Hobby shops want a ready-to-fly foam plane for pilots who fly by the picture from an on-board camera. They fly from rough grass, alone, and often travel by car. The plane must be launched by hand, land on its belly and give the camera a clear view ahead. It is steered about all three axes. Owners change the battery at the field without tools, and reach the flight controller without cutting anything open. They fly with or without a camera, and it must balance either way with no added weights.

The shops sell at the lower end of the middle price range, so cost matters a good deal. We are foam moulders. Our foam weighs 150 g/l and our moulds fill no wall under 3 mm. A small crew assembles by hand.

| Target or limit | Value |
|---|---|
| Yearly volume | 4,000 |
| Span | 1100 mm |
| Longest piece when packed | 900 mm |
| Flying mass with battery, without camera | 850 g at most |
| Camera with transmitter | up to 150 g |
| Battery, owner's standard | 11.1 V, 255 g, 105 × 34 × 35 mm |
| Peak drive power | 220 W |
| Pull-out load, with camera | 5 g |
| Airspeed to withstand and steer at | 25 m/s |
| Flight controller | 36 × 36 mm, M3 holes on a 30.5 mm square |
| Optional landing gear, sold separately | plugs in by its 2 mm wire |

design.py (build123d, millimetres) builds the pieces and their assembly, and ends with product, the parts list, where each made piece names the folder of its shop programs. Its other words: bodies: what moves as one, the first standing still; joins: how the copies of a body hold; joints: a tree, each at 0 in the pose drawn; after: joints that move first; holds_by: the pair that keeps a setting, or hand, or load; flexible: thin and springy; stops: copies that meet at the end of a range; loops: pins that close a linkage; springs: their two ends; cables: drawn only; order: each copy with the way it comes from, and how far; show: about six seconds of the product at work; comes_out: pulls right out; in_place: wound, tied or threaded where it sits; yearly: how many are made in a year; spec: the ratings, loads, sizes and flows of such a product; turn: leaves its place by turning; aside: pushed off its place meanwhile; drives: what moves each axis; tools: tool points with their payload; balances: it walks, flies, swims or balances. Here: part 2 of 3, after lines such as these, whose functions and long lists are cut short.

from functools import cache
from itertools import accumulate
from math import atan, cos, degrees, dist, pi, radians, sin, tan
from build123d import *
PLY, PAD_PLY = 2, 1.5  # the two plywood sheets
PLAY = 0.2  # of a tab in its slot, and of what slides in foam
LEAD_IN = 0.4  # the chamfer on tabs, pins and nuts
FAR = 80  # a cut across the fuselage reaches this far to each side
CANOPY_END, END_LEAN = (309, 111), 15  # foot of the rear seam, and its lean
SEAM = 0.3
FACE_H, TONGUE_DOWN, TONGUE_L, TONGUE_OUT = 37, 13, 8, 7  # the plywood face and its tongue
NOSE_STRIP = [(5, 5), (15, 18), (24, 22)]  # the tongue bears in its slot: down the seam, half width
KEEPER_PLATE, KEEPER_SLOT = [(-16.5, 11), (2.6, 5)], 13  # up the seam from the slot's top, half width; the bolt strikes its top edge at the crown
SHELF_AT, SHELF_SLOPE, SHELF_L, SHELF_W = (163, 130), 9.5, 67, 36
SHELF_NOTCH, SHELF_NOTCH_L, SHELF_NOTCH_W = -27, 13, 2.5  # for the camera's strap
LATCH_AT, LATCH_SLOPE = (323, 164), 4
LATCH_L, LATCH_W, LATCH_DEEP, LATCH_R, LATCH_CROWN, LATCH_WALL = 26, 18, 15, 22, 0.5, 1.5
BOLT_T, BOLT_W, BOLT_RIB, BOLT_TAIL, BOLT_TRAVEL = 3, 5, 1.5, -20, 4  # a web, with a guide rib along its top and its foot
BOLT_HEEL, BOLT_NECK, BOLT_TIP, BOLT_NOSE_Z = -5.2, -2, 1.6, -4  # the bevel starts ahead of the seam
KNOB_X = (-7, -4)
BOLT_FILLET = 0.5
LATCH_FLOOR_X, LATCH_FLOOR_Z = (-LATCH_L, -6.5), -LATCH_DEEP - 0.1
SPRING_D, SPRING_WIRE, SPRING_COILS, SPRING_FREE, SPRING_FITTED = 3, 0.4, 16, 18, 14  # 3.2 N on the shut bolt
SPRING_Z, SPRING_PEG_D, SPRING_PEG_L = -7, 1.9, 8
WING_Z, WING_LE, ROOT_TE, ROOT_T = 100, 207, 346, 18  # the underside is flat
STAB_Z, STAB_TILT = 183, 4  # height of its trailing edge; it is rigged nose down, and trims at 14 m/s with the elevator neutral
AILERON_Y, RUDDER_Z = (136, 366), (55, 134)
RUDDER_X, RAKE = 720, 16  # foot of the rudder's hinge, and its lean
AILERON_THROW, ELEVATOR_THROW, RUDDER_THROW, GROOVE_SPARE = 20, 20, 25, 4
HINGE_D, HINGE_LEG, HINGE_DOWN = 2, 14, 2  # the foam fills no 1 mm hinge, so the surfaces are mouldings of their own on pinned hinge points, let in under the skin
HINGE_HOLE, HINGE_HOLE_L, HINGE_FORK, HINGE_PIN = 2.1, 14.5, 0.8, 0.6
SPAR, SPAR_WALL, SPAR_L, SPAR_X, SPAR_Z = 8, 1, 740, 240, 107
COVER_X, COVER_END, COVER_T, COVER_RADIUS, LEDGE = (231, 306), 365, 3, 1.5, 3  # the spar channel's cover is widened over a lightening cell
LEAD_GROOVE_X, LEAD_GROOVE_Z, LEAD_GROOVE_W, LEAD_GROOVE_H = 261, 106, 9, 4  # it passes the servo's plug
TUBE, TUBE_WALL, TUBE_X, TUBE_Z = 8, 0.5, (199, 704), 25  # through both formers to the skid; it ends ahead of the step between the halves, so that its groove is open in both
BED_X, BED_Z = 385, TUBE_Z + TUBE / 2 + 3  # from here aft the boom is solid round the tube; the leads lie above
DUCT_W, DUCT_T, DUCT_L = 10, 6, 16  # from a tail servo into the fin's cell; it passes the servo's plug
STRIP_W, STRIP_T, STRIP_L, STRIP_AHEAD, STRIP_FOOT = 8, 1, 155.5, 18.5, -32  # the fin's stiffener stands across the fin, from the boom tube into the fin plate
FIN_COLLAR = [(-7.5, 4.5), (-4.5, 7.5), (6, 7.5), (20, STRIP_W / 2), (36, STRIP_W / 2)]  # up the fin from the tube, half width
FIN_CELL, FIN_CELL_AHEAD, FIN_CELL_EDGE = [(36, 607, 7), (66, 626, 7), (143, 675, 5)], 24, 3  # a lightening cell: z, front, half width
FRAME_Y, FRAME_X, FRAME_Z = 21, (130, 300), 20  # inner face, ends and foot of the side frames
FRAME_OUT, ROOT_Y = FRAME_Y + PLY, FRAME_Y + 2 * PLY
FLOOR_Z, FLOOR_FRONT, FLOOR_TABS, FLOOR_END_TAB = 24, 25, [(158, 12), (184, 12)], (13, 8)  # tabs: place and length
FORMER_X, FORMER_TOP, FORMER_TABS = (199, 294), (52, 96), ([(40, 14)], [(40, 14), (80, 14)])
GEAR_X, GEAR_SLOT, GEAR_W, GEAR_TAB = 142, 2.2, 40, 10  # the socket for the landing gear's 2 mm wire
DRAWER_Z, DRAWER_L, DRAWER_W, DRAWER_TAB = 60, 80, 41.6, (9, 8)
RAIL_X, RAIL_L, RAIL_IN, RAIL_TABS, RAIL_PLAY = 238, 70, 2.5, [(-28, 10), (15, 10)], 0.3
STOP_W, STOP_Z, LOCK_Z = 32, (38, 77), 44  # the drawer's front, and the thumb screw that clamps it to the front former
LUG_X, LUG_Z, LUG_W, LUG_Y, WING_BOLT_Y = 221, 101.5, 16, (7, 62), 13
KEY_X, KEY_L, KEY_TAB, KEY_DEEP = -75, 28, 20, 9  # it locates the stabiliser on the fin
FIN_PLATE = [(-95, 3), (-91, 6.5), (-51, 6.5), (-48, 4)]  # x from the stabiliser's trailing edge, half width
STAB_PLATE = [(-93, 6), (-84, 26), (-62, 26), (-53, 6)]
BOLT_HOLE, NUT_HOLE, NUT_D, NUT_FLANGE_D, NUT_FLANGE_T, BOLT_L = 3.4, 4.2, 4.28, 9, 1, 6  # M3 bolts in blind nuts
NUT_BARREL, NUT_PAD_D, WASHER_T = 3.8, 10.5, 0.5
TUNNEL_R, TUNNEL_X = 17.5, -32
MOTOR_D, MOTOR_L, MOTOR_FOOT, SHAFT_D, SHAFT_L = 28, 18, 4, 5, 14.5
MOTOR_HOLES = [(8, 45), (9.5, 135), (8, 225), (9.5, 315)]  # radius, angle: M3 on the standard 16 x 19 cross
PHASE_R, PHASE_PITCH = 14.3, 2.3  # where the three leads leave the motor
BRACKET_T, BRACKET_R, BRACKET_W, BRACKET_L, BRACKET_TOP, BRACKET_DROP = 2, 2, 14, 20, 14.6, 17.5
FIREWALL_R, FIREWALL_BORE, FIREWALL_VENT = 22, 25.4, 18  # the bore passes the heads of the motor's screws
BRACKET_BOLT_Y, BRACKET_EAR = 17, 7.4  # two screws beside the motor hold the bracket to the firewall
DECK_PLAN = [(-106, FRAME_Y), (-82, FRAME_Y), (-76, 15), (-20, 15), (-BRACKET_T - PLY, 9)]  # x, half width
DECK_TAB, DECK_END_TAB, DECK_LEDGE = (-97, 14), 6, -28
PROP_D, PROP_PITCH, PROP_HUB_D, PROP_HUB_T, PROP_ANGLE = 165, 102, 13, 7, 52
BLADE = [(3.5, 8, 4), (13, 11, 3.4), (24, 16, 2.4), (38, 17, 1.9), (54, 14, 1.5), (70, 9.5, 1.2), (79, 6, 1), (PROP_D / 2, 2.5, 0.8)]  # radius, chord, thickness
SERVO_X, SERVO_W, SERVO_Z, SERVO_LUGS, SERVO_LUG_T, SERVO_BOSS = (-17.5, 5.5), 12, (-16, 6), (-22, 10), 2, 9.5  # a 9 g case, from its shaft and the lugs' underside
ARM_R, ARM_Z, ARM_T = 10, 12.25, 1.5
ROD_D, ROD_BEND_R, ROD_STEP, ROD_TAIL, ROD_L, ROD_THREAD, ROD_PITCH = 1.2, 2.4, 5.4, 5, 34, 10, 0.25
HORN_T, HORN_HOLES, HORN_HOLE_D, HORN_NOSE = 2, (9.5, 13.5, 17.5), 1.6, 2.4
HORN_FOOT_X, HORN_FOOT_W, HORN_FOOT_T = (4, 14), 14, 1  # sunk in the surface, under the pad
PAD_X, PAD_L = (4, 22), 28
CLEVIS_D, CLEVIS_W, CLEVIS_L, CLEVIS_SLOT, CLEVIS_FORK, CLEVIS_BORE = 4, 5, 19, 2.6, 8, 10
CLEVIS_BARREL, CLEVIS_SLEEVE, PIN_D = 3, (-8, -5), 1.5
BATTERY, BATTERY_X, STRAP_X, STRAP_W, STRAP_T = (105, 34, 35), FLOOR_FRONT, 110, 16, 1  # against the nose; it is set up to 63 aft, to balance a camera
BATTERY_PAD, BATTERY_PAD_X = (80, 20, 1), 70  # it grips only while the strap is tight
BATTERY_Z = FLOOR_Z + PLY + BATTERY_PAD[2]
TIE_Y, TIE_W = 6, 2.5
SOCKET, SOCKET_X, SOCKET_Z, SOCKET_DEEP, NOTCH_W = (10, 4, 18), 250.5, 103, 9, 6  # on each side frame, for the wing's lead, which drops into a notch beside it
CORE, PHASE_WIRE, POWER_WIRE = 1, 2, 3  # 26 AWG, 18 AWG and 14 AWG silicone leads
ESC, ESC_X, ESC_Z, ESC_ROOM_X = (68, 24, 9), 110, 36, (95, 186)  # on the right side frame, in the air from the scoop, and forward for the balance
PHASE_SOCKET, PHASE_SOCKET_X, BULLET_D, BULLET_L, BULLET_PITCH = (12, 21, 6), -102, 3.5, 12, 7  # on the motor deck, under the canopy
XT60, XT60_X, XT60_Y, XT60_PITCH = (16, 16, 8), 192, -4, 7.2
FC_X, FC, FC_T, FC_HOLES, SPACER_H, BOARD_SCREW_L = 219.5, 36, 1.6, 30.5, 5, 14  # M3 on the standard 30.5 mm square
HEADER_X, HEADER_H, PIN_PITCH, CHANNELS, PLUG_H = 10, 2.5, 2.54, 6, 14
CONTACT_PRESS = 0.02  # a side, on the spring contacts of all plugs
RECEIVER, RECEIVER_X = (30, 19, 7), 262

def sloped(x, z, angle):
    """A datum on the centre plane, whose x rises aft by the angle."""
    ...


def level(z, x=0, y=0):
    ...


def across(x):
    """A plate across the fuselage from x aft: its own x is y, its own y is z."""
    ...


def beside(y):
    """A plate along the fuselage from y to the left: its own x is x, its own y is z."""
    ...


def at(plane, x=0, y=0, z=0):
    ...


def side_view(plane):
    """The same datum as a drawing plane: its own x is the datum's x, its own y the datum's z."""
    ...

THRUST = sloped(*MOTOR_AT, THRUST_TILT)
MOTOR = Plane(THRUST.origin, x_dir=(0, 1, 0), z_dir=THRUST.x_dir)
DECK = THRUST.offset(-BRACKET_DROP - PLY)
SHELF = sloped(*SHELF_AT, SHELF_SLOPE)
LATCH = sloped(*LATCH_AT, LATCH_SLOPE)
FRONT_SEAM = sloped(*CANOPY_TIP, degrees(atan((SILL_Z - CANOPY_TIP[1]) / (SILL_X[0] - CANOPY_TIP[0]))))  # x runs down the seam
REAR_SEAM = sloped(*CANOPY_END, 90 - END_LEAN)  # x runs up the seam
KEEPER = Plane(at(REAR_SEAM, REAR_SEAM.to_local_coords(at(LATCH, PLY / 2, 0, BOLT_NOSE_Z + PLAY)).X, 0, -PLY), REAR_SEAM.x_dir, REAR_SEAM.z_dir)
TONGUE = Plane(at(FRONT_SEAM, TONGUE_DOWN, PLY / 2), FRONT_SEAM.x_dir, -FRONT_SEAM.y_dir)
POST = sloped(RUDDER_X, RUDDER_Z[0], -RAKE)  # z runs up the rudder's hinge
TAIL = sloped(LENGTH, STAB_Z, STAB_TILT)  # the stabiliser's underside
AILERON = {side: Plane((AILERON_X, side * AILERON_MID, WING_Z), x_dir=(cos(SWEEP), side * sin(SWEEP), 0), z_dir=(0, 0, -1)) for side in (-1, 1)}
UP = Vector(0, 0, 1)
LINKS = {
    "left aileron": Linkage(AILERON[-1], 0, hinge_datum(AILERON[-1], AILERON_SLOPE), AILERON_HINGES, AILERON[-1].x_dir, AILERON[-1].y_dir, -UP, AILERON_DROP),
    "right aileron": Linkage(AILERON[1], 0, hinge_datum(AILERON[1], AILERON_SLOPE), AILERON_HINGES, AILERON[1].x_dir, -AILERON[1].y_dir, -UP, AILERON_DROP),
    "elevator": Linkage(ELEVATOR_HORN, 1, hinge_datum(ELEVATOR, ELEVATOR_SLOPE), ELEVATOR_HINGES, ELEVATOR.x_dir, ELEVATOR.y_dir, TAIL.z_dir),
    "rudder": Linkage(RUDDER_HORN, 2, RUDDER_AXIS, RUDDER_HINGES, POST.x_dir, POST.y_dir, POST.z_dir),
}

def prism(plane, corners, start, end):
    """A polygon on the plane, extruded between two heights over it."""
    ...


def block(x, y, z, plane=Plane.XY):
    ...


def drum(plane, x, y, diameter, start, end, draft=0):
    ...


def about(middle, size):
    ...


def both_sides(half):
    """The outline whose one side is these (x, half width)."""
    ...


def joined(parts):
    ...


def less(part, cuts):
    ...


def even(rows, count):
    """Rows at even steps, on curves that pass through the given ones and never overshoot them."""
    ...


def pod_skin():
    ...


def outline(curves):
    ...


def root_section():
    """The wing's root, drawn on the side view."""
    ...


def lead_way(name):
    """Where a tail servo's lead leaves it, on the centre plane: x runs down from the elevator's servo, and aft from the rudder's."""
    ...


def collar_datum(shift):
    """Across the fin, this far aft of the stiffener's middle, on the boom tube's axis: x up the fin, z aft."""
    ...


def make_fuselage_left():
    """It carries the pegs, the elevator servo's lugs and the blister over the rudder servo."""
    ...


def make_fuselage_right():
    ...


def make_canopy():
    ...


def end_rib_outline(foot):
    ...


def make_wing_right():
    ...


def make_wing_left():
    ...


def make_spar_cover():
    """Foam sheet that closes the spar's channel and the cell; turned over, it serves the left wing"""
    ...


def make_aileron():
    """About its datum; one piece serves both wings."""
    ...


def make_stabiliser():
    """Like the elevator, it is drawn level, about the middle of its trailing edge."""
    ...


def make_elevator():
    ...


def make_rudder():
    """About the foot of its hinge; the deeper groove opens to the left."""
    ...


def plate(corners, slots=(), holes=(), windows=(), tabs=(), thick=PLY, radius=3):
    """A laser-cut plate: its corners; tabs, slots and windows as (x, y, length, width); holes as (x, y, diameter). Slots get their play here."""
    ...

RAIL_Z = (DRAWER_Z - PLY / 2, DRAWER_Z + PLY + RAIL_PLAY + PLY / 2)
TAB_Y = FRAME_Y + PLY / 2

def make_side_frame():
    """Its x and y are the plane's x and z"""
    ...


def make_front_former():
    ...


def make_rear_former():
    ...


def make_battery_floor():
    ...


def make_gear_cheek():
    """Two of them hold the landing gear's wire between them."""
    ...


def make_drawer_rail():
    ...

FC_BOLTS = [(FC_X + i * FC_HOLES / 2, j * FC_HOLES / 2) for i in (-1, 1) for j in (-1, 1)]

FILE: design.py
def make_drawer():
    """Once the pack is out, it pulls right out of its rails and lifts away; its rear corners are bevelled to find them again"""
    back = FORMER_X[0] + DRAWER_L
    corners = both_sides([(FORMER_X[0], DRAWER_W / 2), (back - 4, DRAWER_W / 2), (back, DRAWER_W / 2 - 1.5)])
    tabs = [(FORMER_X[0] - PLY / 2, side * DRAWER_TAB[0], PLY, DRAWER_TAB[1]) for side in (-1, 1)]
    return plate(corners, holes=[(x, y, BOLT_HOLE) for x, y in FC_BOLTS], windows=[(FC_X, 0, 22, 22)], tabs=tabs)


def make_drawer_stop():
    """The drawer's front; its window is the finger pull, and passes a cable to the flight controller's socket"""
    corners = [(-STOP_W / 4, STOP_Z[0]), (STOP_W / 4, STOP_Z[0]), (STOP_W / 2, LOCK_Z + 2), (STOP_W / 2, STOP_Z[1]), (-STOP_W / 2, STOP_Z[1]), (-STOP_W / 2, LOCK_Z + 2)]
    slots = [(side * DRAWER_TAB[0], DRAWER_Z + PLY / 2, DRAWER_TAB[1], PLY) for side in (-1, 1)]
    return plate(corners, slots, [(0, LOCK_Z, BOLT_HOLE)], [(0, STOP_Z[1] - 7.5, 22, 9)])


def make_bolt_plate():
    """It takes the wing bolts, and the battery's socket on its tongue"""
    front, back = about(LUG_X, LUG_W + 4)
    tip, root = about(XT60_X, XT60[1])
    corners = both_sides([(tip, XT60_Y + XT60[0]), (root + 3, XT60_Y + XT60[0]), (front, FRAME_Y), (back, FRAME_Y)])
    return plate(corners, [(root + PLY / 2, TIE_Y, PLY, TIE_W + 0.5)], holes=[(LUG_X, side * WING_BOLT_Y, NUT_HOLE) for side in (-1, 1)], tabs=[(LUG_X, side * TAB_Y, LUG_W, PLY) for side in (-1, 1)])


def make_motor_deck():
    """It ties the firewall to the side frames"""
    tabs = [(DECK_TAB[0], side * TAB_Y, DECK_TAB[1], PLY) for side in (-1, 1)] + [(DECK_PLAN[-1][0] + PLY / 2, 0, PLY, DECK_END_TAB)]
    return plate(both_sides(DECK_PLAN), windows=[(-55, 0, 50, 16)], tabs=tabs)


def make_firewall():
    """The bracket lies flat on it; leads and cooling air pass above, the bracket's foot below"""
    with BuildSketch() as opening:
        Circle(TUNNEL_R)
        Rectangle(FIREWALL_VENT, FAR, mode=Mode.INTERSECT)
        Circle(FIREWALL_BORE / 2)
        Rectangle(BRACKET_W + 2 * PLAY, BRACKET_DROP + PLAY / 2, align=(Align.CENTER, Align.MAX))
        Rectangle(DECK_END_TAB + PLAY, BRACKET_DROP + PLY + PLAY / 2, align=(Align.CENTER, Align.MAX))
    with BuildPart() as firewall:
        with BuildSketch():
            Circle(FIREWALL_R)
            add(opening.sketch, mode=Mode.SUBTRACT)
            with GridLocations(2 * BRACKET_BOLT_Y, 0, 2, 1):
                Circle(NUT_HOLE / 2, mode=Mode.SUBTRACT)
        extrude(amount=PLY, dir=(0, 0, 1))
    return firewall.part


def make_nut_pad():
    """It doubles the plywood under a blind nut"""
    with BuildPart() as pad:
        with BuildSketch():
            Circle(NUT_PAD_D / 2)
            Circle(NUT_HOLE / 2, mode=Mode.SUBTRACT)
        extrude(amount=PLY)
    return pad.part


def make_latch_floor():
    """It shuts the bolt and its spring into the housing, and takes the bolt's load"""
    return plate(both_sides([(x, CHANNEL / 2 + LATCH_WALL) for x in LATCH_FLOOR_X]), thick=PAD_PLY)


def make_root_rib():
    with BuildPart() as root:
        with BuildSketch():
            add(root_section())
            with Locations((FRAME_X[1] + PLAY, WING_Z)):
                Rectangle(100, 100, align=(Align.MIN, Align.CENTER), mode=Mode.SUBTRACT)
            with Locations((SPAR_X, SPAR_Z)):
                Rectangle(SPAR + 1.5 * PLAY, SPAR + 1.5 * PLAY, mode=Mode.SUBTRACT)
            with Locations((LUG_X, LUG_Z + PLY)):
                Rectangle(LUG_W + PLAY, 10, align=(Align.CENTER, Align.MAX), mode=Mode.SUBTRACT)
            with Locations((LEAD_GROOVE_X, SPAR_Z + 1), (LEAD_GROOVE_X + 22, SPAR_Z + 1)):
                SlotOverall(16, 8, mode=Mode.SUBTRACT)
        extrude(amount=PLY, dir=(0, 0, 1))
    return root.part


def make_end_rib():
    return plate(end_rib_outline(WING_Z), [(SPAR_X, SPAR_Z, SPAR + PLAY / 2, SPAR + PLAY / 2)])


def make_wing_lug():
    return plate(both_sides([(LUG_Y[0], LUG_W / 2 - 2), (LUG_Y[0] + 3, LUG_W / 2), (LUG_Y[1], LUG_W / 2)]), holes=[(WING_BOLT_Y, 0, BOLT_HOLE)])


def make_fin_plate():
    """The stabiliser's key and the head of the fin's stiffener stand in its slots"""
    slant = radians(RAKE + STAB_TILT)
    head = TAIL.to_local_coords(at(POST, -STRIP_AHEAD, 0, STRIP_FOOT + STRIP_L))
    middle = head.X - (head.Z + PLY / 2) * tan(slant)
    return plate(both_sides(FIN_PLATE), [(KEY_X, 0, KEY_L, PLY), (middle, 0, STRIP_T / cos(slant) + PLY * tan(slant), STRIP_W)])


def make_fin_collar():
    """Two of them ring the boom tube, and take the foot of the fin's stiffener between them"""
    return plate(both_sides(FIN_COLLAR), [(0, 0, TUBE / cos(radians(RAKE)) + PLY * tan(radians(RAKE)), TUBE)])


def make_stabiliser_plate():
    return plate(both_sides(STAB_PLATE), [(KEY_X, 0, KEY_TAB, PLY)], windows=[(KEY_X + 2, side * 14, 16, 14) for side in (-1, 1)])


def make_stabiliser_key():
    half = [(KEY_L / 2, 0), (KEY_L / 2, 2 - KEY_DEEP), (KEY_L / 2 - 2, -KEY_DEEP)]
    return plate(half + [(-x, y) for x, y in half[::-1]], tabs=[(0, PLY / 2, KEY_TAB, PLY)])


def make_horn_pad():
    """It slides from aft round the horn's blade, and shuts the horn's foot into the surface."""
    slot = (HORN_T + PLAY) / 2
    return plate(both_sides([(HORN_FOOT_X[1], slot), (PAD_X[0], slot), (PAD_X[0], PAD_L / 2), (PAD_X[1], PAD_L / 2)]), thick=PAD_PLY)


def make_keeper():
    return plate(both_sides(KEEPER_PLATE), [(-(KEEPER_SLOT + PLAY) / 2, 0, KEEPER_SLOT, BOLT_T + 0.8)])


def make_nose_strip():
    return plate(both_sides(NOSE_STRIP), [(TONGUE_DOWN + TONGUE_L / 2, 0, TONGUE_L + 2 * PLAY, PLY + 2 * PLAY)])


def make_canopy_face():
    """Its edge is the canopy's own section, and shows at the front seam."""
    middle = FRONT_SEAM.offset(PLY / 2)
    cut = (pod_skin() & Face.make_rect(200, 200, middle)).faces()[0]
    with BuildPart() as face:
        with BuildSketch():
            add(middle.to_local_coords(cut))
            with Locations((FACE_H, 0)):
                Rectangle(200, 200, align=(Align.MIN, Align.CENTER), mode=Mode.SUBTRACT)
            with Locations((TONGUE_DOWN + TONGUE_L / 2, 0)):
                Rectangle(TONGUE_L + PLAY, PLY + PLAY, mode=Mode.SUBTRACT)
            with Locations((FACE_H - 8, 0)):
                SlotOverall(32, 9, rotation=90, mode=Mode.SUBTRACT)
        extrude(amount=PLY, dir=(0, 0, 1))
    return face.part


def make_canopy_tongue():
    """Its front edge leans like the rear seam: the canopy slides off along both, and its nose can't lift while the latch is shut"""
    lean = TONGUE_OUT * tan(radians(FRONT_SEAM.z_dir.get_angle(REAR_SEAM.x_dir)))
    head = [(TONGUE_L, PLY), (TONGUE_L + 2, PLY), (TONGUE_L + 2, PLY + 3), (-2, PLY + 3), (-2, PLY), (0, PLY)]
    return plate([(0, 0), (lean, -TONGUE_OUT), (TONGUE_L, -TONGUE_OUT), *head])


def make_camera_shelf():
    straight = SHELF_NOTCH - SHELF_NOTCH_L / 2
    with BuildPart() as shelf:
        with BuildSketch():
            with BuildLine():
                Polyline((straight, -SHELF_W / 2), (0, -SHELF_W / 2), (0, SHELF_W / 2), (straight, SHELF_W / 2))
                for side in (-1, 1):
                    Bezier((straight, side * SHELF_W / 2), (straight - 14, side * SHELF_W / 2), (-SHELF_L, side * SHELF_W / 4), (-SHELF_L, 0))
            make_face()
            with Locations(*[(SHELF_NOTCH + 1, side * SHELF_W / 2) for side in (-1, 1)]):
                Rectangle(SHELF_NOTCH_L - 1, 2 * SHELF_NOTCH_W, mode=Mode.SUBTRACT)
        extrude(amount=PLY, dir=(0, 0, 1))
    return shelf.part


# ================================================================ small mouldings
CHANNEL = BOLT_W + 2 * PLAY
SPRING_X = LATCH_WALL - LATCH_L
LATCH_END = Plane(LATCH.to_local_coords(at(REAR_SEAM, z=SEAM)), z_dir=sloped(0, 0, 90 - END_LEAN - LATCH_SLOPE).z_dir)


def tapered(x, y, z, draft):
    """A block that narrows from the first height to the second."""
    with BuildPart() as body:
        with BuildSketch(Plane.XY.offset(z[0])):
            with Locations((sum(x) / 2, sum(y) / 2)):
                Rectangle(x[1] - x[0], y[1] - y[0])
        extrude(amount=z[1] - z[0], taper=draft)
    return body.part


def make_latch_housing():
    """An arched plate over a channel that is open below and aft."""
    arch = lambda radius: drum(across(0), 0, LATCH_CROWN - LATCH_R, 2 * radius, -LATCH_L - 1, 6)
    with BuildPart() as housing:
        add(block((-LATCH_L, 2), about(0, LATCH_W), (-6, 2)))
        add(arch(LATCH_R - LATCH_WALL), mode=Mode.SUBTRACT)
        add(tapered((-LATCH_L, 2), about(0, CHANNEL + 2 * LATCH_WALL), (-0.5, LATCH_FLOOR_Z), 0.6))
        add(arch(LATCH_R).intersect(block((-LATCH_L, 2), (-FAR, FAR), (-LATCH_DEEP - 1, 2))), mode=Mode.INTERSECT)
        room = tapered((SPRING_X - 0.1, 5), about(0, CHANNEL + PLAY), (-LATCH_DEEP - 0.2, LATCH_CROWN - LATCH_WALL), 0.6)
        add(room.fillet(LATCH_WALL / 4, room.edges() - room.edges().group_by(Axis.Z)[0]), mode=Mode.SUBTRACT)
        add(block((KNOB_X[0] - BOLT_TRAVEL, KNOB_X[1]), about(0, BOLT_T + 1.5 * PLAY), (-3, 2)), mode=Mode.SUBTRACT)
        split(bisect_by=LATCH_END, keep=Keep.TOP)
    return housing.part


def make_latch_bolt():
    """Its ribs run under the housing's roof and on the floor; the bevel under its nose rides over the keeper, and lets the canopy snap shut."""
    top, seat = LATCH_CROWN - LATCH_WALL - 0.15, SPRING_X + SPRING_FITTED
    under, over = about(SPRING_Z, SPRING_D + 1)
    corners = [
        (BOLT_TAIL, -LATCH_DEEP), (BOLT_HEEL, -LATCH_DEEP), (BOLT_TIP, BOLT_NOSE_Z - 0.5), (BOLT_TIP, BOLT_NOSE_Z), (BOLT_NECK, BOLT_NOSE_Z), (BOLT_NECK, top),
        (KNOB_X[1], top), (KNOB_X[1], 2), (KNOB_X[0] + 1, 2.5), (KNOB_X[0], 0.5), (KNOB_X[0], top), (BOLT_TAIL, top), (BOLT_TAIL, over), (seat, over), (seat, under), (BOLT_TAIL, under),
    ]
    with BuildPart() as bolt:
        add(prism(Plane.XZ, corners, *about(0, BOLT_T)))
        add(block((BOLT_TAIL, BOLT_NECK), about(0, BOLT_W), (top - BOLT_RIB, top)))
        add(block((BOLT_TAIL, LATCH_FLOOR_X[1]), about(0, BOLT_W), (-LATCH_DEEP, BOLT_RIB - LATCH_DEEP)))
        inside = bolt.edges().filter_by(lambda edge: edge.is_interior and edge.center().Z < top - PLAY)
        fillet(inside.filter_by(Axis.X) + inside.filter_by(Axis.Y), BOLT_FILLET)
        add(drum(across(seat), 0, SPRING_Z, SPRING_PEG_D, -SPRING_PEG_L, 0))
    return bolt.part


def make_latch_spring():
    with BuildPart() as spring:
        with BuildSketch():
            Circle(SPRING_D / 2)
            Circle(SPRING_D / 2 - SPRING_WIRE, mode=Mode.SUBTRACT)
        extrude(amount=SPRING_FITTED)
    return spring.part


# ================================================================ metal
def make_pushrod():
    """About the middle of its Z-bend."""
    with BuildPart() as rod:
        with BuildLine():
            FilletPolyline((-ROD_TAIL, 0, -ROD_STEP / 2), (0, 0, -ROD_STEP / 2), (0, 0, ROD_STEP / 2), (ROD_L, 0, ROD_STEP / 2), radius=ROD_BEND_R)
        with BuildSketch(Plane((-ROD_TAIL, 0, -ROD_STEP / 2), z_dir=(1, 0, 0))):
            Circle(ROD_D / 2)
        sweep()
    return rod.part


def square_tube(size, wall, length):
    with BuildPart() as tube:
        with BuildSketch():
            Rectangle(size, size)
            Rectangle(size - 2 * wall, size - 2 * wall, mode=Mode.SUBTRACT)
        extrude(amount=length)
    return tube.part


BRACKET_CORNER, BRACKET_CENTRE_D, BRACKET_NOTCH = 3, 6, (4 * PHASE_PITCH, 5)
MOTOR_SLOT = (min(r for r, _ in MOTOR_HOLES), max(r for r, _ in MOTOR_HOLES))


def bracket_upright():
    """A disc under the motor's foot, with two ears, down to where the bend begins."""
    with BuildSketch() as upright:
        Circle(BRACKET_TOP)
        SlotCenterToCenter(2 * BRACKET_BOLT_Y, BRACKET_EAR)
        Rectangle(BRACKET_W, BRACKET_DROP, align=(Align.CENTER, Align.MAX))
        with Locations((0, BRACKET_R + BRACKET_T - BRACKET_DROP)):
            Rectangle(FAR, FAR, align=(Align.CENTER, Align.MAX), mode=Mode.SUBTRACT)
        Circle(BRACKET_CENTRE_D / 2, mode=Mode.SUBTRACT)
        with PolarLocations(sum(MOTOR_SLOT) / 2, 4, 45):
            SlotCenterToCenter(MOTOR_SLOT[1] - MOTOR_SLOT[0], BOLT_HOLE, mode=Mode.SUBTRACT)
        with GridLocations(2 * BRACKET_BOLT_Y, 0, 2, 1):
            Circle(BOLT_HOLE / 2, mode=Mode.SUBTRACT)
        with Locations((0, BRACKET_TOP)):  # the notch for the phase leads
            RectangleRounded(BRACKET_NOTCH[0], 2 * BRACKET_NOTCH[1], BRACKET_CORNER, mode=Mode.SUBTRACT)
    return upright.sketch


def make_motor_bracket():
    """About the motor's foot. Its slots take both crosses of 22 mm motors; its foot lies on the deck and leads the ears to their nuts"""
    inner, outside, upright = BRACKET_T - BRACKET_DROP, BRACKET_R + BRACKET_T, bracket_upright()
    with BuildPart() as bracket:
        with BuildSketch(Plane.XZ) as side:
            with BuildLine():
                Polyline((0, 0), (-BRACKET_T, 0), (-BRACKET_T, inner), (-BRACKET_L, inner), (-BRACKET_L, -BRACKET_DROP), (0, -BRACKET_DROP), close=True)
            make_face()
            fillet(side.vertices().sort_by_distance((-BRACKET_T, inner))[0], BRACKET_R)
            fillet(side.vertices().sort_by_distance((0, -BRACKET_DROP))[0], outside)
        extrude(amount=BRACKET_W / 2, both=True)
        fillet(bracket.edges().filter_by(Axis.Z).group_by(Axis.X)[0], BRACKET_CORNER)
        split(bisect_by=level(outside - BRACKET_DROP), keep=Keep.BOTTOM)
        with BuildSketch(Plane.YZ):
            add(upright)
        extrude(amount=BRACKET_T, dir=(-1, 0, 0))
    return bracket.part


# ================================================================ bought
def make_spar():
    with BuildPart() as spar:
        add(square_tube(SPAR, SPAR_WALL, SPAR_L))
        chamfer([edge for end in spar.faces().filter_by(Axis.Z) for edge in end.outer_wire().edges()], LEAD_IN)
    return spar.part


def make_boom_tube():
    return square_tube(TUBE, TUBE_WALL, TUBE_X[1] - TUBE_X[0])


def make_fin_stiffener():
    return block(about(0, STRIP_T), about(0, STRIP_W), (0, STRIP_L))


def hinge_leg(way):
    """A pointed leg along x from a ball-shaped knuckle. Its barbs are left off"""
    radius = HINGE_D / 2
    with BuildPart() as leg:
        with BuildSketch():
            with BuildLine():
                ThreePointArc((-way * radius, 0), (-way * radius * cos(pi / 4), radius * sin(pi / 4)), (0, radius))
                Polyline((0, radius), (way * (HINGE_LEG - HINGE_D), radius), (way * HINGE_LEG, radius / 3), (way * HINGE_LEG, 0), (-way * radius, 0))
            make_face()
        revolve(axis=Axis.X)
    return leg.part


KNUCKLE = about(0, HINGE_D + 0.3)


def make_hinge_fork():
    """The fixed half of a hinge point, with its pin."""
    with BuildPart() as fork:
        add(hinge_leg(-1))
        add(block(KNUCKLE, about(0, HINGE_FORK), KNUCKLE), mode=Mode.SUBTRACT)
        add(drum(Plane.XZ, 0, 0, HINGE_PIN, *about(0, HINGE_FORK + PLAY)))
    return fork.part


def make_hinge_tongue():
    with BuildPart() as tongue:
        add(hinge_leg(1))
        for side in (-1, 1):
            add(block(KNUCKLE, sorted((side * (HINGE_FORK - 0.1) / 2, side * HINGE_D)), KNUCKLE), mode=Mode.SUBTRACT)
        add(drum(Plane.XZ, 0, 0, HINGE_PIN + 0.06, *KNUCKLE), mode=Mode.SUBTRACT)
    return tongue.part


def make_horn():
    """It leans forward, so that its holes stand over the hinge."""
    tip = HORN_HOLES[-1] + 3
    corners = [(HORN_FOOT_X[0] + 0.5, HORN_FOOT_T / 2), (HORN_FOOT_X[1] - 0.5, HORN_FOOT_T / 2), (2, tip), (-HORN_NOSE, tip), (-HORN_NOSE, HORN_HOLES[0] - 2.5)]
    with BuildPart() as horn:
        with BuildSketch(Plane.XZ) as blade:
            with BuildLine():
                Polyline(*corners, close=True)
            make_face()
            fillet(blade.vertices().filter_by(lambda corner: corner.Y > HORN_FOOT_T), 2)
            with Locations(*[(0, z) for z in HORN_HOLES]):
                Circle(HORN_HOLE_D / 2, mode=Mode.SUBTRACT)
        extrude(amount=HORN_T / 2, both=True)
        add(block(HORN_FOOT_X, about(0, HORN_FOOT_W), (0, HORN_FOOT_T)))
    return horn.part


def make_clevis():
    """About its plain pin, which snaps into the other leg; the rod screws in from -x and sets the neutral. The sleeve that keeps the legs shut is drawn in one with it"""
    with BuildPart() as clevis:
        with BuildSketch():
            with Locations((-CLEVIS_FORK / 2, 0)):
                SlotCenterToCenter(CLEVIS_FORK, CLEVIS_D)
        extrude(amount=CLEVIS_W / 2, both=True)
        add(drum(across(0), 0, 0, CLEVIS_BARREL, -CLEVIS_L, -CLEVIS_FORK - 0.5))
        add(block((-CLEVIS_FORK, CLEVIS_D), about(0, 2 * CLEVIS_D), about(0, CLEVIS_SLOT)), mode=Mode.SUBTRACT)
        Cylinder(PIN_D / 2, CLEVIS_W + 1)
        with BuildSketch(across(CLEVIS_SLEEVE[0])):
            RectangleRounded(CLEVIS_D + 1, CLEVIS_W + 1, 1)
            Rectangle(CLEVIS_D, CLEVIS_SLOT, mode=Mode.SUBTRACT)
        extrude(amount=CLEVIS_SLEEVE[1] - CLEVIS_SLEEVE[0])
        with Locations(Plane((-CLEVIS_L, 0, 0), z_dir=(-1, 0, 0))):
            Hole(ROD_D / 2, CLEVIS_BORE)
    return clevis.part


MOTOR_BOLTS = [(radius * cos(radians(angle)), radius * sin(radians(angle))) for radius, angle in MOTOR_HOLES]

def make_motor_stator():
    """Foot, bearing tube and the twelve wound teeth of a 22 x 5 stack."""
    with BuildPart() as stator:
        Cylinder(MOTOR_D / 2 - 0.5, MOTOR_FOOT, align=(Align.CENTER, Align.CENTER, Align.MIN))
        add(block(about(0, 3 * PHASE_PITCH + 1), (10, PHASE_R + 1.5), (0, MOTOR_FOOT)))
        Cylinder(5, MOTOR_L - 3.1, align=(Align.CENTER, Align.CENTER, Align.MIN))
        with BuildSketch(Plane.XY.offset(7)):
            with PolarLocations(7.8, 12):
                Rectangle(6, 2.2)
        extrude(amount=5)
        with Locations((0, 0, MOTOR_L)):
            Hole(1.55)
        with Locations(*[(x, y, MOTOR_FOOT) for x, y in MOTOR_BOLTS]):
            Hole(1.5, MOTOR_FOOT)
    return stator.part


def make_motor_rotor():
    """The bell with its fourteen magnets and the standard M5 propeller shaft."""
    radius, rim = MOTOR_D / 2, MOTOR_FOOT + 0.5
    with BuildPart() as rotor:
        with BuildSketch(Plane.XZ):
            with BuildLine():
                Polyline((0, 0.5), (1.5, 0.5), (1.5, MOTOR_L - 3), (radius - 1, MOTOR_L - 3), (radius - 1, rim), (radius, rim), (radius, MOTOR_L - 2.5), (radius - 2, MOTOR_L - 1), (6, MOTOR_L - 1), (6, MOTOR_L), (SHAFT_D / 2, MOTOR_L), (SHAFT_D / 2, MOTOR_L + SHAFT_L - 0.5), (SHAFT_D / 2 - 0.5, MOTOR_L + SHAFT_L), (0, MOTOR_L + SHAFT_L), close=True)
            make_face()
        revolve(axis=Axis.Z)
        with BuildSketch(Plane.XY.offset(6.5)):
            with PolarLocations(radius - 1.7, 14):
                Rectangle(1.8, 4)
        extrude(amount=6)
        with BuildSketch(Plane.XY.offset(MOTOR_L)):
            with PolarLocations(9, 6):
                Circle(2.3)
        extrude(amount=-3, mode=Mode.SUBTRACT)
    return rotor.part


def make_propeller():
    """Two twisted blades; the bore is the standard 5 mm."""
    sections = []
    for radius, chord, thick in even(BLADE, 10):
        twist = min(atan(PROP_PITCH / (2 * pi * radius)), radians(12 + 1.5 * radius))
        plane = Plane((radius, 0, 0), x_dir=(0, cos(twist), sin(twist)), z_dir=(1, 0, 0))
        lead, trail = (-chord / 2, thick / 3), (chord / 2, thick / 3)
        curves = [[lead, (-chord / 2, -thick), (0, -thick), trail], [trail, (0, thick / 2), (-chord / 2, thick / 2), lead]]
        sections.append(outline([[at(plane, *point) for point in curve] for curve in curves]))
    with BuildPart() as prop:
        Cylinder(PROP_HUB_D / 2, PROP_HUB_T, rotation=(0, 0, 90))
        with PolarLocations(0, 2):
            add(Solid.make_loft(sections))
        Hole(SHAFT_D / 2 + 0.03)
    return prop.part


def make_servo_case():
    """Motor, four spur stages, potentiometer and driver are inside."""
    with BuildPart() as case:
        add(block(SERVO_X, about(0, SERVO_W), SERVO_Z))
        add(block(SERVO_LUGS, about(0, SERVO_W), (0, SERVO_LUG_T)))
        with BuildSketch(Plane.XY.offset(SERVO_Z[1])):
            Circle(SERVO_X[1] - 0.1)
            with Locations((-6, 0)):
                Circle(2.7)
        extrude(amount=SERVO_BOSS - SERVO_Z[1])
        with Locations((SERVO_LUGS[0] + 2, 0, SERVO_LUG_T), (SERVO_LUGS[1] - 2, 0, SERVO_LUG_T)):
            Hole(1, SERVO_LUG_T)
        with Locations((0, 0, SERVO_BOSS)):
            Hole(2.45, 6)
    return case.part


def make_servo_arm():
    """The splined output with its arm and screw."""
    top = ARM_Z + ARM_T / 2
    with BuildPart() as arm:
        add(drum(Plane.XY, 0, 0, 4.8, SERVO_BOSS - 5.9, top))
        add(drum(Plane.XY, 0, 0, 6.8, SERVO_BOSS + 0.2, top))
        add(prism(Plane.XY, both_sides([(0, 3), (ARM_R, 2)]), top - ARM_T, top))
        add(drum(Plane.XY, ARM_R, 0, 4, top - ARM_T, top))
        add(drum(Plane.XY, 0, 0, 3.8, top, top + 1, 20))
        with Locations(*[(ARM_R - k * 2.5, 0, top) for k in range(3)]):
            Hole(ROD_D / 2 + 0.1, ARM_T)
    return arm.part


def rounded_box(size, radius):
    """From x = 0 and z = 0, centred in y."""
    with BuildPart() as body:
        Box(*size, align=(Align.MIN, Align.CENTER, Align.MIN))
        fillet(body.edges().filter_by(Axis.X), radius)
    return body.part


def make_battery():
    return rounded_box(BATTERY, 2)


def band(width, height, length):
    with BuildPart() as strap:
        with BuildSketch(Plane.YZ):
            RectangleRounded(width + 2 * STRAP_T, height + 2 * STRAP_T, STRAP_T)
            Rectangle(width, height, mode=Mode.SUBTRACT)
        extrude(amount=length / 2, both=True)
    return strap.part


def make_battery_strap():
    return band(BATTERY[1], BATTERY_Z + BATTERY[2] - FLOOR_Z, STRAP_W)


def make_cable_tie():
    return band(XT60[1], XT60[2] + PLY, TIE_W)


def make_battery_pad():
    return block((0, BATTERY_PAD[0]), about(0, BATTERY_PAD[1]), (0, BATTERY_PAD[2]))


def make_wing_socket():
    """The shrouded three-pin end of a standard servo extension lead; its mouth is up."""
    floor = SOCKET[2] - SOCKET_DEEP
    with BuildPart() as socket:
        Box(*SOCKET, align=(Align.CENTER, Align.CENTER, Align.MIN))
        add(block(about(0, 3 * PIN_PITCH + PLAY), about(0, PIN_PITCH + PLAY), (floor, SOCKET[2])), mode=Mode.SUBTRACT)
        with BuildSketch(level(floor)):
            with GridLocations(PIN_PITCH, 0, 3, 1):
                Circle(0.35)
        extrude(amount=6)
    return socket.part


BULLET_Y = [k * BULLET_PITCH for k in (-1, 0, 1)]


def make_speed_controller():
    """A sleeved board."""
    return rounded_box(ESC, 2.5)


def make_phase_socket():
    """Three sockets for standard 3.5 mm bullets, on the speed controller's leads."""
    return less(rounded_box(PHASE_SOCKET, 2.5), [drum(across(PHASE_SOCKET[0]), y, PHASE_SOCKET[2] / 2, BULLET_D, -BULLET_L / 2, 0) for y in BULLET_Y])


def make_bullet():
    with BuildPart() as bullet:
        add(drum(across(0), 0, 0, BULLET_D + 2 * CONTACT_PRESS, 1 - BULLET_L / 2, 0))
        add(drum(across(0), 0, 0, BULLET_D + 1, 0, BULLET_L / 2))
    return bullet.part


def xt60_key(inset, x):
    """The standard XT60 outline, with two bevelled corners."""
    w, h = XT60[1] / 2 - inset, XT60[2] / 2 - inset
    return prism(Plane.YZ, [(-w, -h), (w - 2, -h), (w, 2 - h), (w, h - 2), (w - 2, h), (-w, h)], *x)


def make_battery_socket():
    return less(xt60_key(0, (0, XT60[0])), [xt60_key(1, (0, XT60[0] / 2))])


def make_battery_plug():
    return joined([xt60_key(0, (-XT60[0] / 2, 0)), xt60_key(1 - CONTACT_PRESS, (0, XT60[0] / 2 - 0.5))])


PLUG_Y = [(k - (CHANNELS - 1) / 2) * (PIN_PITCH + 0.1) for k in range(CHANNELS)]


def make_flight_controller():
    """Processor, gyro with accelerometer, barometer and socket on the board, and a row of standard three-pin headers."""
    with BuildPart() as board:
        with BuildSketch():
            RectangleRounded(FC, FC, 2.5)
            with GridLocations(FC_HOLES, FC_HOLES, 2, 2):
                Circle(1.6, mode=Mode.SUBTRACT)
        extrude(amount=FC_T)
        for x, y, length, width, high in [(-4, 0, 10, 10, 1.4), (-3, 11, 4, 4, 1), (-3, -11, 3, 3, 1), (-15, 0, 6, 8, 2.8), (HEADER_X, 0, 3 * PIN_PITCH, PLUG_Y[-1] * 2 + PIN_PITCH, HEADER_H)]:
            add(block(about(x, length), about(y, width), (FC_T, FC_T + high)))
        with BuildSketch(Plane.XY.offset(FC_T + HEADER_H)):
            with Locations(*[(HEADER_X + k * PIN_PITCH, y) for k in (-1, 0, 1) for y in PLUG_Y]):
                Circle(0.35)
        extrude(amount=6)
    return board.part


def make_servo_plug():
    with BuildPart() as plug:
        Box(3 * PIN_PITCH, PIN_PITCH, PLUG_H, align=(Align.CENTER, Align.CENTER, Align.MIN))
        chamfer(plug.edges().filter_by(Axis.Z).group_by(Axis.Y)[-1], 0.6)  # its key
        with BuildSketch():
            with GridLocations(PIN_PITCH, 0, 3, 1):
                Circle(0.35 - CONTACT_PRESS)
        extrude(amount=7, mode=Mode.SUBTRACT)
    return plug.part


def make_receiver():
    return rounded_box(RECEIVER, 1)


def make_spacer():
    return less(drum(Plane.XY, 0, 0, 5, 0, SPACER_H), [drum(Plane.XY, 0, 0, 3.2, 0, SPACER_H)])


def make_washer():
    """ISO 7089 M3."""
    return less(drum(Plane.XY, 0, 0, 7, 0, WASHER_T), [drum(Plane.XY, 0, 0, 3.2, 0, WASHER_T)])


def make_blind_nut():
    """The flange lies under z = 0, the barrel stands in the plywood. Its three prongs are left off"""
    with BuildPart() as nut:
        add(drum(Plane.XY, 0, 0, NUT_FLANGE_D, -NUT_FLANGE_T, 0))
        add(drum(Plane.XY, 0, 0, NUT_D, 0, NUT_BARREL))
        chamfer(nut.edges().group_by(Axis.Z)[-1], LEAD_IN)
        Hole(1.5)
    return nut.part


def make_cap_screw(length):
    """ISO 4762 M3."""
    with BuildPart() as screw:
        add(drum(Plane.XY, 0, 0, 3, -length, 0))
        add(drum(Plane.XY, 0, 0, 5.5, 0, 3))
        chamfer(screw.edges().group_by(Axis.Z)[0] + screw.edges().group_by(Axis.Z)[-1], 0.3)
        with BuildSketch(Plane.XY.offset(3)):
            RegularPolygon(1.25, 6, major_radius=False)
        extrude(amount=-1.6, mode=Mode.SUBTRACT)
    return screw.part


def make_nut(thread, flats, high, collar=0):
    with BuildPart() as nut:
        with BuildSketch():
            RegularPolygon(flats / 2, 6, major_radius=False)
        extrude(amount=high)
        if collar:
            add(drum(Plane.XY, 0, 0, flats - 0.5, high, high + collar, 20))
        Hole(thread / 2)
    return nut.part


def make_thumb_screw():
    """DIN 653 M3. Its knurl is left off"""
    with BuildPart() as screw:
        add(drum(Plane.XY, 0, 0, 3, -BOLT_L, 0))
        add(drum(Plane.XY, 0, 0, 12, 0, 2.5))
        chamfer(screw.edges().group_by(Axis.Z)[0] + screw.edges().group_by(Axis.Z)[-1], 0.3)
    return screw.part


# ================================================================ where things stand
SIDES = (-1, 1)
FC_Z = DRAWER_Z + PLY + SPACER_H
PLUG_X, PLUG_Z = FC_X + HEADER_X, FC_Z + FC_T + HEADER_H
XT60_AT = Plane((XT60_X, XT60_Y, LUG_Z + XT60[2] / 2), x_dir=(0, 1, 0), z_dir=UP)
ESC_AT = Plane((ESC_X, FRAME_OUT, ESC_Z), x_dir=(1, 0, 0), z_dir=(0, 1, 0))
PHASE_AT = Plane(at(DECK, PHASE_SOCKET_X, 0, PLY), DECK.x_dir, DECK.z_dir)
SOCKETS = [level(SOCKET_Z, SOCKET_X, side * (FRAME_Y - SOCKET[1] / 2)) for side in SIDES]
LOCK = Plane((FORMER_X[0] - PLY, 0, LOCK_Z), z_dir=(-1, 0, 0))
RAILS = [Plane((RAIL_X, side * FRAME_Y, z - side * way * PLY / 2), x_dir=(way, 0, 0), z_dir=(0, 0, side * way)) for side in SIDES for way, z in zip((1, -1), RAIL_Z)]
LUGS = [Plane((LUG_X, 0, LUG_Z), x_dir=(0, side, 0), z_dir=UP) for side in SIDES]
NUTS = [Location((LUG_X, side * WING_BOLT_Y, LUG_Z - 2 * PLY)) for side in SIDES]
NUTS += [MOTOR.location * Location((side * BRACKET_BOLT_Y, 0, -BRACKET_T - 2 * PLY)) for side in SIDES] + [LOCK.offset(-3 * PLY).location]
LEFT, RIGHT, _, YAW = LINKS.values()

if __name__ == "__main__":
    here, bolt, blind_nut, side_frame, root_rib = Location(), make_cap_screw(BOLT_L), make_blind_nut(), make_side_frame(), make_root_rib()
    aileron, cover, lug, end_rib, cheek, rail = make_aileron(), make_spar_cover(), make_wing_lug(), make_end_rib(), make_gear_cheek(), make_drawer_rail()
    case, arm, rod, clevis, horn, pad = make_servo_case(), make_servo_arm(), make_pushrod(), make_clevis(), make_horn(), make_horn_pad()
    spacer, board_screw, board_nut, plug, bullet = make_spacer(), make_cap_screw(BOARD_SCREW_L), make_nut(3, 5.5, 2.4, 1.6), make_servo_plug(), make_bullet()
    nut_pad, washer, socket, collar, fork, tongue = make_nut_pad(), make_washer(), make_wing_socket(), make_fin_collar(), make_hinge_fork(), make_hinge_tongue()
    assembly = Compound(children=[
        here * make_fuselage_left(),  # Fuselage left-1
        here * make_fuselage_right(),  # Fuselage right-1
        here * make_wing_left(),  # Wing left-1
        here * make_wing_right(),  # Wing right-1
        TAIL.location * make_stabiliser(),  # Stabiliser-1
        TAIL.location * make_elevator(),  # Elevator-1
        here * make_canopy(),  # Canopy-1
        Location((RUDDER_X, 0, RUDDER_Z[0])) * make_rudder(),  # Rudder-1
        *[AILERON[side].location * aileron for side in SIDES],  # Aileron
        *[Location((0, 0, WING_Z - PLAY / 2 + COVER_T * (side < 0)), (180 * (side < 0), 0, 0)) * cover for side in SIDES],  # Spar cover
        beside(SPAR_L / 2).location * Location((SPAR_X, SPAR_Z, 0)) * make_spar(),  # Spar-1
        across(TUBE_X[0]).location * Location((0, TUBE_Z, 0)) * make_boom_tube(),  # Boom tube-1
        POST.location * Location((-STRIP_AHEAD, 0, STRIP_FOOT)) * make_fin_stiffener(),  # Fin stiffener-1
        *[collar_datum(side * (STRIP_T + PLY) / 2).offset(-PLY / 2).location * collar for side in SIDES],  # Fin collar
        *[beside(y).location * side_frame for y in (-FRAME_Y, FRAME_OUT)],  # Side frame
        across(FORMER_X[0]).location * make_front_former(),  # Front former-1
        across(FORMER_X[1]).location * make_rear_former(),  # Rear former-1
        level(FLOOR_Z).location * make_battery_floor(),  # Battery floor-1
        *[across(x).location * cheek for x in (GEAR_X - GEAR_SLOT / 2 - PLY, GEAR_X + GEAR_SLOT / 2)],  # Gear cheek
        *[place.location * rail for place in RAILS],  # Drawer rail
        level(DRAWER_Z).location * make_drawer(),  # Drawer-1
        across(FORMER_X[0] - PLY).location * make_drawer_stop(),  # Drawer stop-1
        LOCK.location * make_thumb_screw(),  # Thumb screw-1
        level(LUG_Z - PLY).location * make_bolt_plate(),  # Bolt plate-1
        DECK.location * make_motor_deck(),  # Motor deck-1
        MOTOR.offset(-BRACKET_T - PLY).location * make_firewall(),  # Firewall-1
        *[beside(y).location * root_rib for y in (-FRAME_OUT, ROOT_Y)],  # Root rib
        *[beside(y).location * end_rib for y in (-COVER_END, COVER_END + PLY)],  # End rib
        *[place.location * lug for place in LUGS],  # Wing lug
        TAIL.offset(-PLY).location * make_fin_plate(),  # Fin plate-1
        TAIL.location * make_stabiliser_plate(),  # Stabiliser plate-1
        side_view(TAIL).location * Location((KEY_X, 0, -PLY / 2)) * make_stabiliser_key(),  # Stabiliser key-1
        KEEPER.location * make_keeper(),  # Keeper-1
        FRONT_SEAM.offset(-PLY).location * make_nose_strip(),  # Nose strip-1
        FRONT_SEAM.location * make_canopy_face(),  # Canopy face-1
        TONGUE.location * make_canopy_tongue(),  # Canopy tongue-1
        SHELF.location * Location((-PLAY, 0, 0)) * make_camera_shelf(),  # Camera shelf-1
        LATCH.location * make_latch_housing(),  # Latch housing-1
        LATCH.offset(LATCH_FLOOR_Z - PAD_PLY).location * make_latch_floor(),  # Latch floor-1
        LATCH.location * make_latch_bolt(),  # Latch bolt-1
        LATCH.location * Location((SPRING_X, 0, SPRING_Z), (0, 90, 0)) * make_latch_spring(),  # Latch spring-1
        THRUST.location * make_motor_bracket(),  # Motor bracket-1
        MOTOR.location * make_motor_stator(),  # Motor stator-1
        MOTOR.location * make_motor_rotor(),  # Motor rotor-1
        MOTOR.location * Location((0, 0, MOTOR_L + PROP_HUB_T / 2), (0, 0, 90 - PROP_ANGLE)) * make_propeller(),  # Propeller-1
        MOTOR.offset(MOTOR_L + PROP_HUB_T).location * make_nut(SHAFT_D, 8, 4.7, 1.5),  # Propeller nut-1
        *[link.servo.location * case for link in LINKS.values()],  # Servo case
        *[link.arm.location * arm for link in LINKS.values()],  # Servo arm
        *[link.rod.location * rod for link in LINKS.values()],  # Pushrod
        *[link.clevis.location * clevis for link in LINKS.values()],  # Clevis
        *[link.horn.location * horn for link in LINKS.values()],  # Horn
        *[link.pad.location * pad for link in LINKS.values()],  # Horn pad
        *[place.location * fork for link in LINKS.values() for place in link.forks],  # Hinge fork
        *[place.location * tongue for link in LINKS.values() for place in link.tongues],  # Hinge tongue
        *[place * nut_pad for place in NUTS],  # Nut pad
        *[place * blind_nut for place in NUTS],  # Blind nut
        *[Location((LUG_X, side * WING_BOLT_Y, LUG_Z + PLY)) * washer for side in SIDES],  # Washer
        *[Location((LUG_X, side * WING_BOLT_Y, LUG_Z + PLY + WASHER_T)) * bolt for side in SIDES],  # Bolt
        *[MOTOR.location * Location((side * BRACKET_BOLT_Y, 0, 0)) * bolt for side in SIDES],  # Bolt
        *[MOTOR.location * Location((x, y, -BRACKET_T), (180, 0, 0)) * bolt for x, y in MOTOR_BOLTS],  # Bolt
        Location((BATTERY_PAD_X, 0, FLOOR_Z + PLY)) * make_battery_pad(),  # Battery pad-1
        Location((BATTERY_X, 0, BATTERY_Z)) * make_battery(),  # Battery-1
        Location((STRAP_X, 0, (FLOOR_Z + BATTERY_Z + BATTERY[2]) / 2)) * make_battery_strap(),  # Battery strap-1
        XT60_AT.location * Location((TIE_Y - XT60_Y, 0, -PLY / 2)) * make_cable_tie(),  # Cable tie-1
        *[place.location * socket for place in SOCKETS],  # Wing socket
        XT60_AT.location * make_battery_socket(),  # Battery socket-1
        XT60_AT.location * make_battery_plug(),  # Battery plug-1
        ESC_AT.location * make_speed_controller(),  # Speed controller-1
        PHASE_AT.location * make_phase_socket(),  # Phase socket-1
        *[PHASE_AT.location * Location((PHASE_SOCKET[0], y, PHASE_SOCKET[2] / 2)) * bullet for y in BULLET_Y],  # Bullet
        Location((FC_X, 0, FC_Z)) * make_flight_controller(),  # Flight controller-1
        *[Location((x, y, DRAWER_Z + PLY)) * spacer for x, y in FC_BOLTS],  # Spacer
        *[Location((x, y, FC_Z + FC_T)) * board_screw for x, y in FC_BOLTS],  # Board screw
        *[Location((x, y, DRAWER_Z), (180, 0, 0)) * board_nut for x, y in FC_BOLTS],  # Board nut
        *[Location((PLUG_X, y, PLUG_Z)) * plug for y in PLUG_Y],  # Servo plug
        *[place.offset(SOCKET[2] - SOCKET_DEEP).location * plug for place in SOCKETS],  # Servo plug
        Location((RECEIVER_X - RECEIVER[0] / 2, 0, DRAWER_Z + PLY)) * make_receiver(),  # Receiver-1
    ])


# ================================================================ the product
def xyz(vector):
    return [round(value, 4) for value in Vector(vector)]


def copies(name, *numbers):
    return [f"{name}-{number}" for number in numbers]


def put(names, way=None, travel=20):
    step = {"put": [names] if isinstance(names, str) else names}
    return step if way is None else {**step, "from": xyz(way), "travel": travel}


def made(name, material, finish):
    return {name: {"folder": name.lower().replace(" ", "_"), "material": material, "finish": finish}}


def lead(diameter, finish, corners, on_drawer=0):
    """A lead along these corners, rounded to a bend of over three diameters; its last corners may ride on the drawer."""
    corners, radius = [Vector(corner) for corner in corners], 3.3 * diameter
    ways = [(b - a).normalized() for a, b in zip(corners, corners[1:])]
    body = lambda k: "drawer" if k >= len(corners) - on_drawer else "airframe"
    through = [[body(0), xyz(corners[0]), xyz(ways[0])]]
    for k, (before, after) in enumerate(zip(ways, ways[1:]), 1):
        reach = max(radius * tan(radians(before.get_angle(after)) / 2), 1)
        through += [[body(k), xyz(corners[k] - before * reach), xyz(before)], [body(k), xyz(corners[k] + after * reach), xyz(after)]]
    return {"d": diameter, "finish": finish, "through": through + [[body(len(corners) - 1), xyz(corners[-1]), xyz(ways[-1])]]}


LOOP_Z = 92  # the leads reach the plugs at this height, from a slack loop behind the rear former


def ribbon(corners, on_drawer=0, row=Vector(1, 0, 0)):
    """Minus, 5 V and signal side by side, which meet their plug in the row of its pins."""
    corners = [Vector(corner) for corner in corners]
    ways = [(b - a).normalized() for a, b in zip(corners, corners[1:])]
    shifts = [row]
    for before, after in zip(ways[-2::-1], ways[::-1]):
        mitre = (before + after).normalized()
        shifts.append(row - after * (row.dot(mitre) / after.dot(mitre)))
        row = row - mitre * 2 * row.dot(mitre)
    shifts = [row, *shifts[::-1]]
    cores = {-CORE: "brown plastic", 0: "red plastic", CORE: "orange plastic"}
    return [lead(CORE, finish, [corner + shift * offset for corner, shift in zip(corners, shifts)], on_drawer) for offset, finish in cores.items()]


def to_plug(channel):
    return [(PLUG_X, PLUG_Y[channel], LOOP_Z), (PLUG_X, PLUG_Y[channel], PLUG_Z + PLUG_H)]


def aileron_leads(link, side, channel):
    """The servo's own lead through the frame's notch to its plug, and the extension from the socket, which stays in the fuselage."""
    start, socket = at(link.servo, LEAD_GROOVE_X - link.servo.origin.X, 0, SERVO_Z[0]), SOCKETS[side > 0]
    plug, inside = at(socket, z=SOCKET[2] - SOCKET_DEEP + PLUG_H), side * (FRAME_Y - SOCKET[1] - 1)
    own = [(LEAD_GROOVE_X, start.Y, LEAD_GROOVE_Z), (LEAD_GROOVE_X, inside, LEAD_GROOVE_Z), (LEAD_GROOVE_X, inside, plug.Z + 6), plug + UP * 6, plug]
    extension = [socket.origin, at(socket, z=-6), (300, side * 13, 100), (352, side * 10, 97), (352, side * 9, 83), (285, side * 8, 86)]
    return ribbon(own) + ribbon(extension + to_plug(channel), 2)


def tail_lead(name, y, channel):
    """One piece from the servo, down the fin's cell and over the boom tube's bed."""
    way, duct_z, behind = lead_way(name), BED_Z + 4.5, -FIN_CELL_AHEAD - 5
    turn = at(way, (behind - POST.to_local_coords(way.origin).X) if name == "rudder" else DUCT_L)
    foot = at(POST, behind, 0, (duct_z - at(POST, behind).Z) / cos(radians(RAKE)))
    in_fin = [(corner.X, y, corner.Z) for corner in (way.origin, turn, foot)]
    through_boom = [(350, y, duct_z), (303, 2 * y, 44), (303, 2 * y, 56), (346, 2 * y, 62), (346, 2 * y, 76), (285, 2 * y, 82)]
    return ribbon(in_fin + through_boom + to_plug(channel), 2)


def power_leads(side, finish):
    """From the pack's corner up the left side to its plug, and from the socket down the right side to the speed controller; both lie outside the drawer's way."""
    apart, corner, top = side * XT60_PITCH / 2, BATTERY_X + BATTERY[0] - 6, XT60_AT.origin.Z
    x, outside, low = XT60_X + apart, FRAME_OUT + ESC[2] / 2, BATTERY_Z + BATTERY[2] - 5.5 - apart / 2
    from_pack = [(corner, -BATTERY[1] / 2, low), (corner, -outside, low), (x, -outside, low), (x, -outside, top), (x, XT60_Y - XT60[0] / 2, top)]
    to_controller = [(x, XT60_Y + XT60[0], top), (x, outside, top), (x, outside, ESC_Z - apart), (ESC_X + ESC[0], outside, ESC_Z - apart)]
    return [lead(POWER_WIRE, finish, run) for run in (from_pack, to_controller)]


def phase_leads(k):
    """From the speed controller along the wall and over the spar to the socket, and from the bullet to the motor."""
    apart, wall, high = (k - 1) * PHASE_PITCH, FRAME_OUT + ESC[2] - 1.5, PHASE_SOCKET[2] / 2
    start, turn, rise = ESC_Z + BULLET_Y[k], ESC_X - 9.5 + apart, 171 + apart
    along_wall = [(ESC_X, wall, start), (turn, wall, start), (turn, wall, 59 - apart), (rise, wall, 59 - apart), (rise, wall, 88)]
    over_spar = [(rise + 4, 22 + apart, 114), (205, apart, 117), (250, apart, 116), at(PHASE_AT, -8, BULLET_Y[k], high), at(PHASE_AT, 0, BULLET_Y[k], high)]
    bullet = PHASE_SOCKET[0] + BULLET_L / 2
    to_motor = [at(PHASE_AT, bullet, BULLET_Y[k], high), at(PHASE_AT, bullet + 25, BULLET_Y[k], high), at(THRUST, -20, apart, PHASE_R), at(THRUST, 0, apart, PHASE_R)]
    return [lead(PHASE_WIRE, "black rubber", run) for run in (along_wall + over_spar, to_motor)]


def controller_lead(channel):
    """The 5 V supply and the throttle signal; it comes to the drawer from ahead, and slackens as that is drawn."""
    x, y, z = ESC_X + ESC[0], FRAME_OUT + ESC[2] / 2, ESC_Z + ESC[1] / 2 - 3
    return ribbon([(x, y, z), (x + 5, y, z), (x + 5, y, LOOP_Z), (x + 12, PLUG_Y[channel], LOOP_Z), *to_plug(channel)], 2)


GREY, WHITE, ORANGE = "#555555 plastic", "white plastic", "#f07818 plastic"
FOAM = ["Fuselage left", "Fuselage right", "Wing left", "Wing right", "Stabiliser", "Elevator", "Rudder", "Aileron", "Spar cover"]
PLYWOOD = [
    "Side frame", "Front former", "Rear former", "Battery floor", "Gear cheek", "Drawer rail", "Drawer", "Drawer stop", "Bolt plate", "Motor deck", "Firewall", "Nut pad", "Root rib", "End rib", "Wing lug",
    "Fin collar", "Fin plate", "Stabiliser plate", "Stabiliser key", "Keeper", "Nose strip", "Canopy face", "Canopy tongue", "Camera shelf", "Latch floor", "Horn pad",
]
SURFACES = dict(zip(LINKS, ["Aileron-1", "Aileron-2", "Elevator-1", "Rudder-1"]))
HINGE_COUNTS = [0, *accumulate(len(link.forks) for link in LINKS.values())]
HINGES = {name: range(first + 1, last + 1) for name, first, last in zip(LINKS, HINGE_COUNTS, HINGE_COUNTS[1:])}
FIXED = dict(zip(LINKS, ["Wing left-1", "Wing right-1", "Stabiliser-1", "Fuselage right-1"]))
THROWS = dict(zip(LINKS, [AILERON_THROW, AILERON_THROW, ELEVATOR_THROW, RUDDER_THROW]))
NUMBERED = [(k, name, link) for k, (name, link) in enumerate(LINKS.items(), 1)]
HALVES = ["Fuselage left-1", "Fuselage right-1"]
AFT, STARBOARD = Vector(1, 0, 0), Vector(0, 1, 0)
SERVO, OUTRUNNER = "micro servo 9 g, 4.8 to 6 V, 0.16 N m, 180 deg of travel", "brushless outrunner motor 2205, 1850 rpm/V, 11.1 V, 20 A"
SERVO_RATED, SERVO_STALL, SERVO_SPEED = 0.06, 0.16, 500  # N m and degrees a second at the arm
HINGE_POINT = {"bought": f"pinned nylon hinge point {HINGE_D} x {2 * HINGE_LEG}", "material": "PA6", "finish": GREY}
CANOPY_LIFT, DRAWER_TRAVEL = 200, FORMER_X[0] - PLY - BATTERY_X - BATTERY[0]
DRAWER_CLEAR = FORMER_X[0] + DRAWER_L + PLY - about(XT60_X, XT60[1])[0]  # without the pack it runs on, until it is clear of the bolt plate
LOCK_PITCH, LOCK_TURNS = 0.5, 13


def reduction(link):
    """Of the linkage: the horn's lever about the hinge over the servo's arm."""
    return link.hinge.to_local_coords(link.pin).cross(Vector(0, 1, 0)).length / ARM_R


def servo_group(k, link):
    steps = [put([f"Servo case-{k}", f"Servo arm-{k}"]), {"put": [f"Pushrod-{k}"], "in_place": "threaded"}, put(f"Clevis-{k}", link.rod.x_dir, CLEVIS_BORE + 2)]
    return {"group": f"servo {k}", "steps": steps}


def surface_steps(k, name, link):
    hinges = copies("Hinge fork", *HINGES[name]) + copies("Hinge tongue", *HINGES[name])
    return [put(hinges, link.hinge.x_dir, HINGE_LEG + 2), put(SURFACES[name], link.tongues[0].x_dir, HINGE_LEG + 2), put(f"Horn-{k}", link.horn.z_dir, 5), put(f"Horn pad-{k}", link.horn.x_dir, 12)]


def wing_group(k, name, link, side):
    """The servo's lead is laid in its groove as the cover goes on; the servo follows through the window, since its rod passes under the cover."""
    steps = [put(FIXED[name]), put(f"Root rib-{k}", STARBOARD * -side, 25), put([f"Wing lug-{k}", f"End rib-{k}"], -UP, 16), *surface_steps(k, name, link)]
    return {"group": f"wing {k}", "steps": steps + [put(f"Spar cover-{k}", -UP, 8), put(f"@servo {k}", -UP, 30)]}


product = {
    "name": "1100 mm FPV pusher plane",
    "yearly": 4000,
    "balances": True,
    "pieces": {
        **{name: piece for foam in FOAM for name, piece in made(foam, "foam", GREY).items()},
        **made("Canopy", "foam", "#262626 plastic"),
        **{name: piece for wood in PLYWOOD for name, piece in made(wood, "plywood", "plywood").items()},
        **made("Latch housing", "ABS", ORANGE),
        **made("Latch bolt", "acetal (POM)", "black plastic"),
        **made("Latch spring", "stainless steel 304", "stainless steel"),
        **made("Motor bracket", "aluminium 5052-H32", "aluminium"),
        "Horn": {"bought": "nylon control horn, 20 high, three holes 1.6", "material": "PA6", "finish": WHITE},
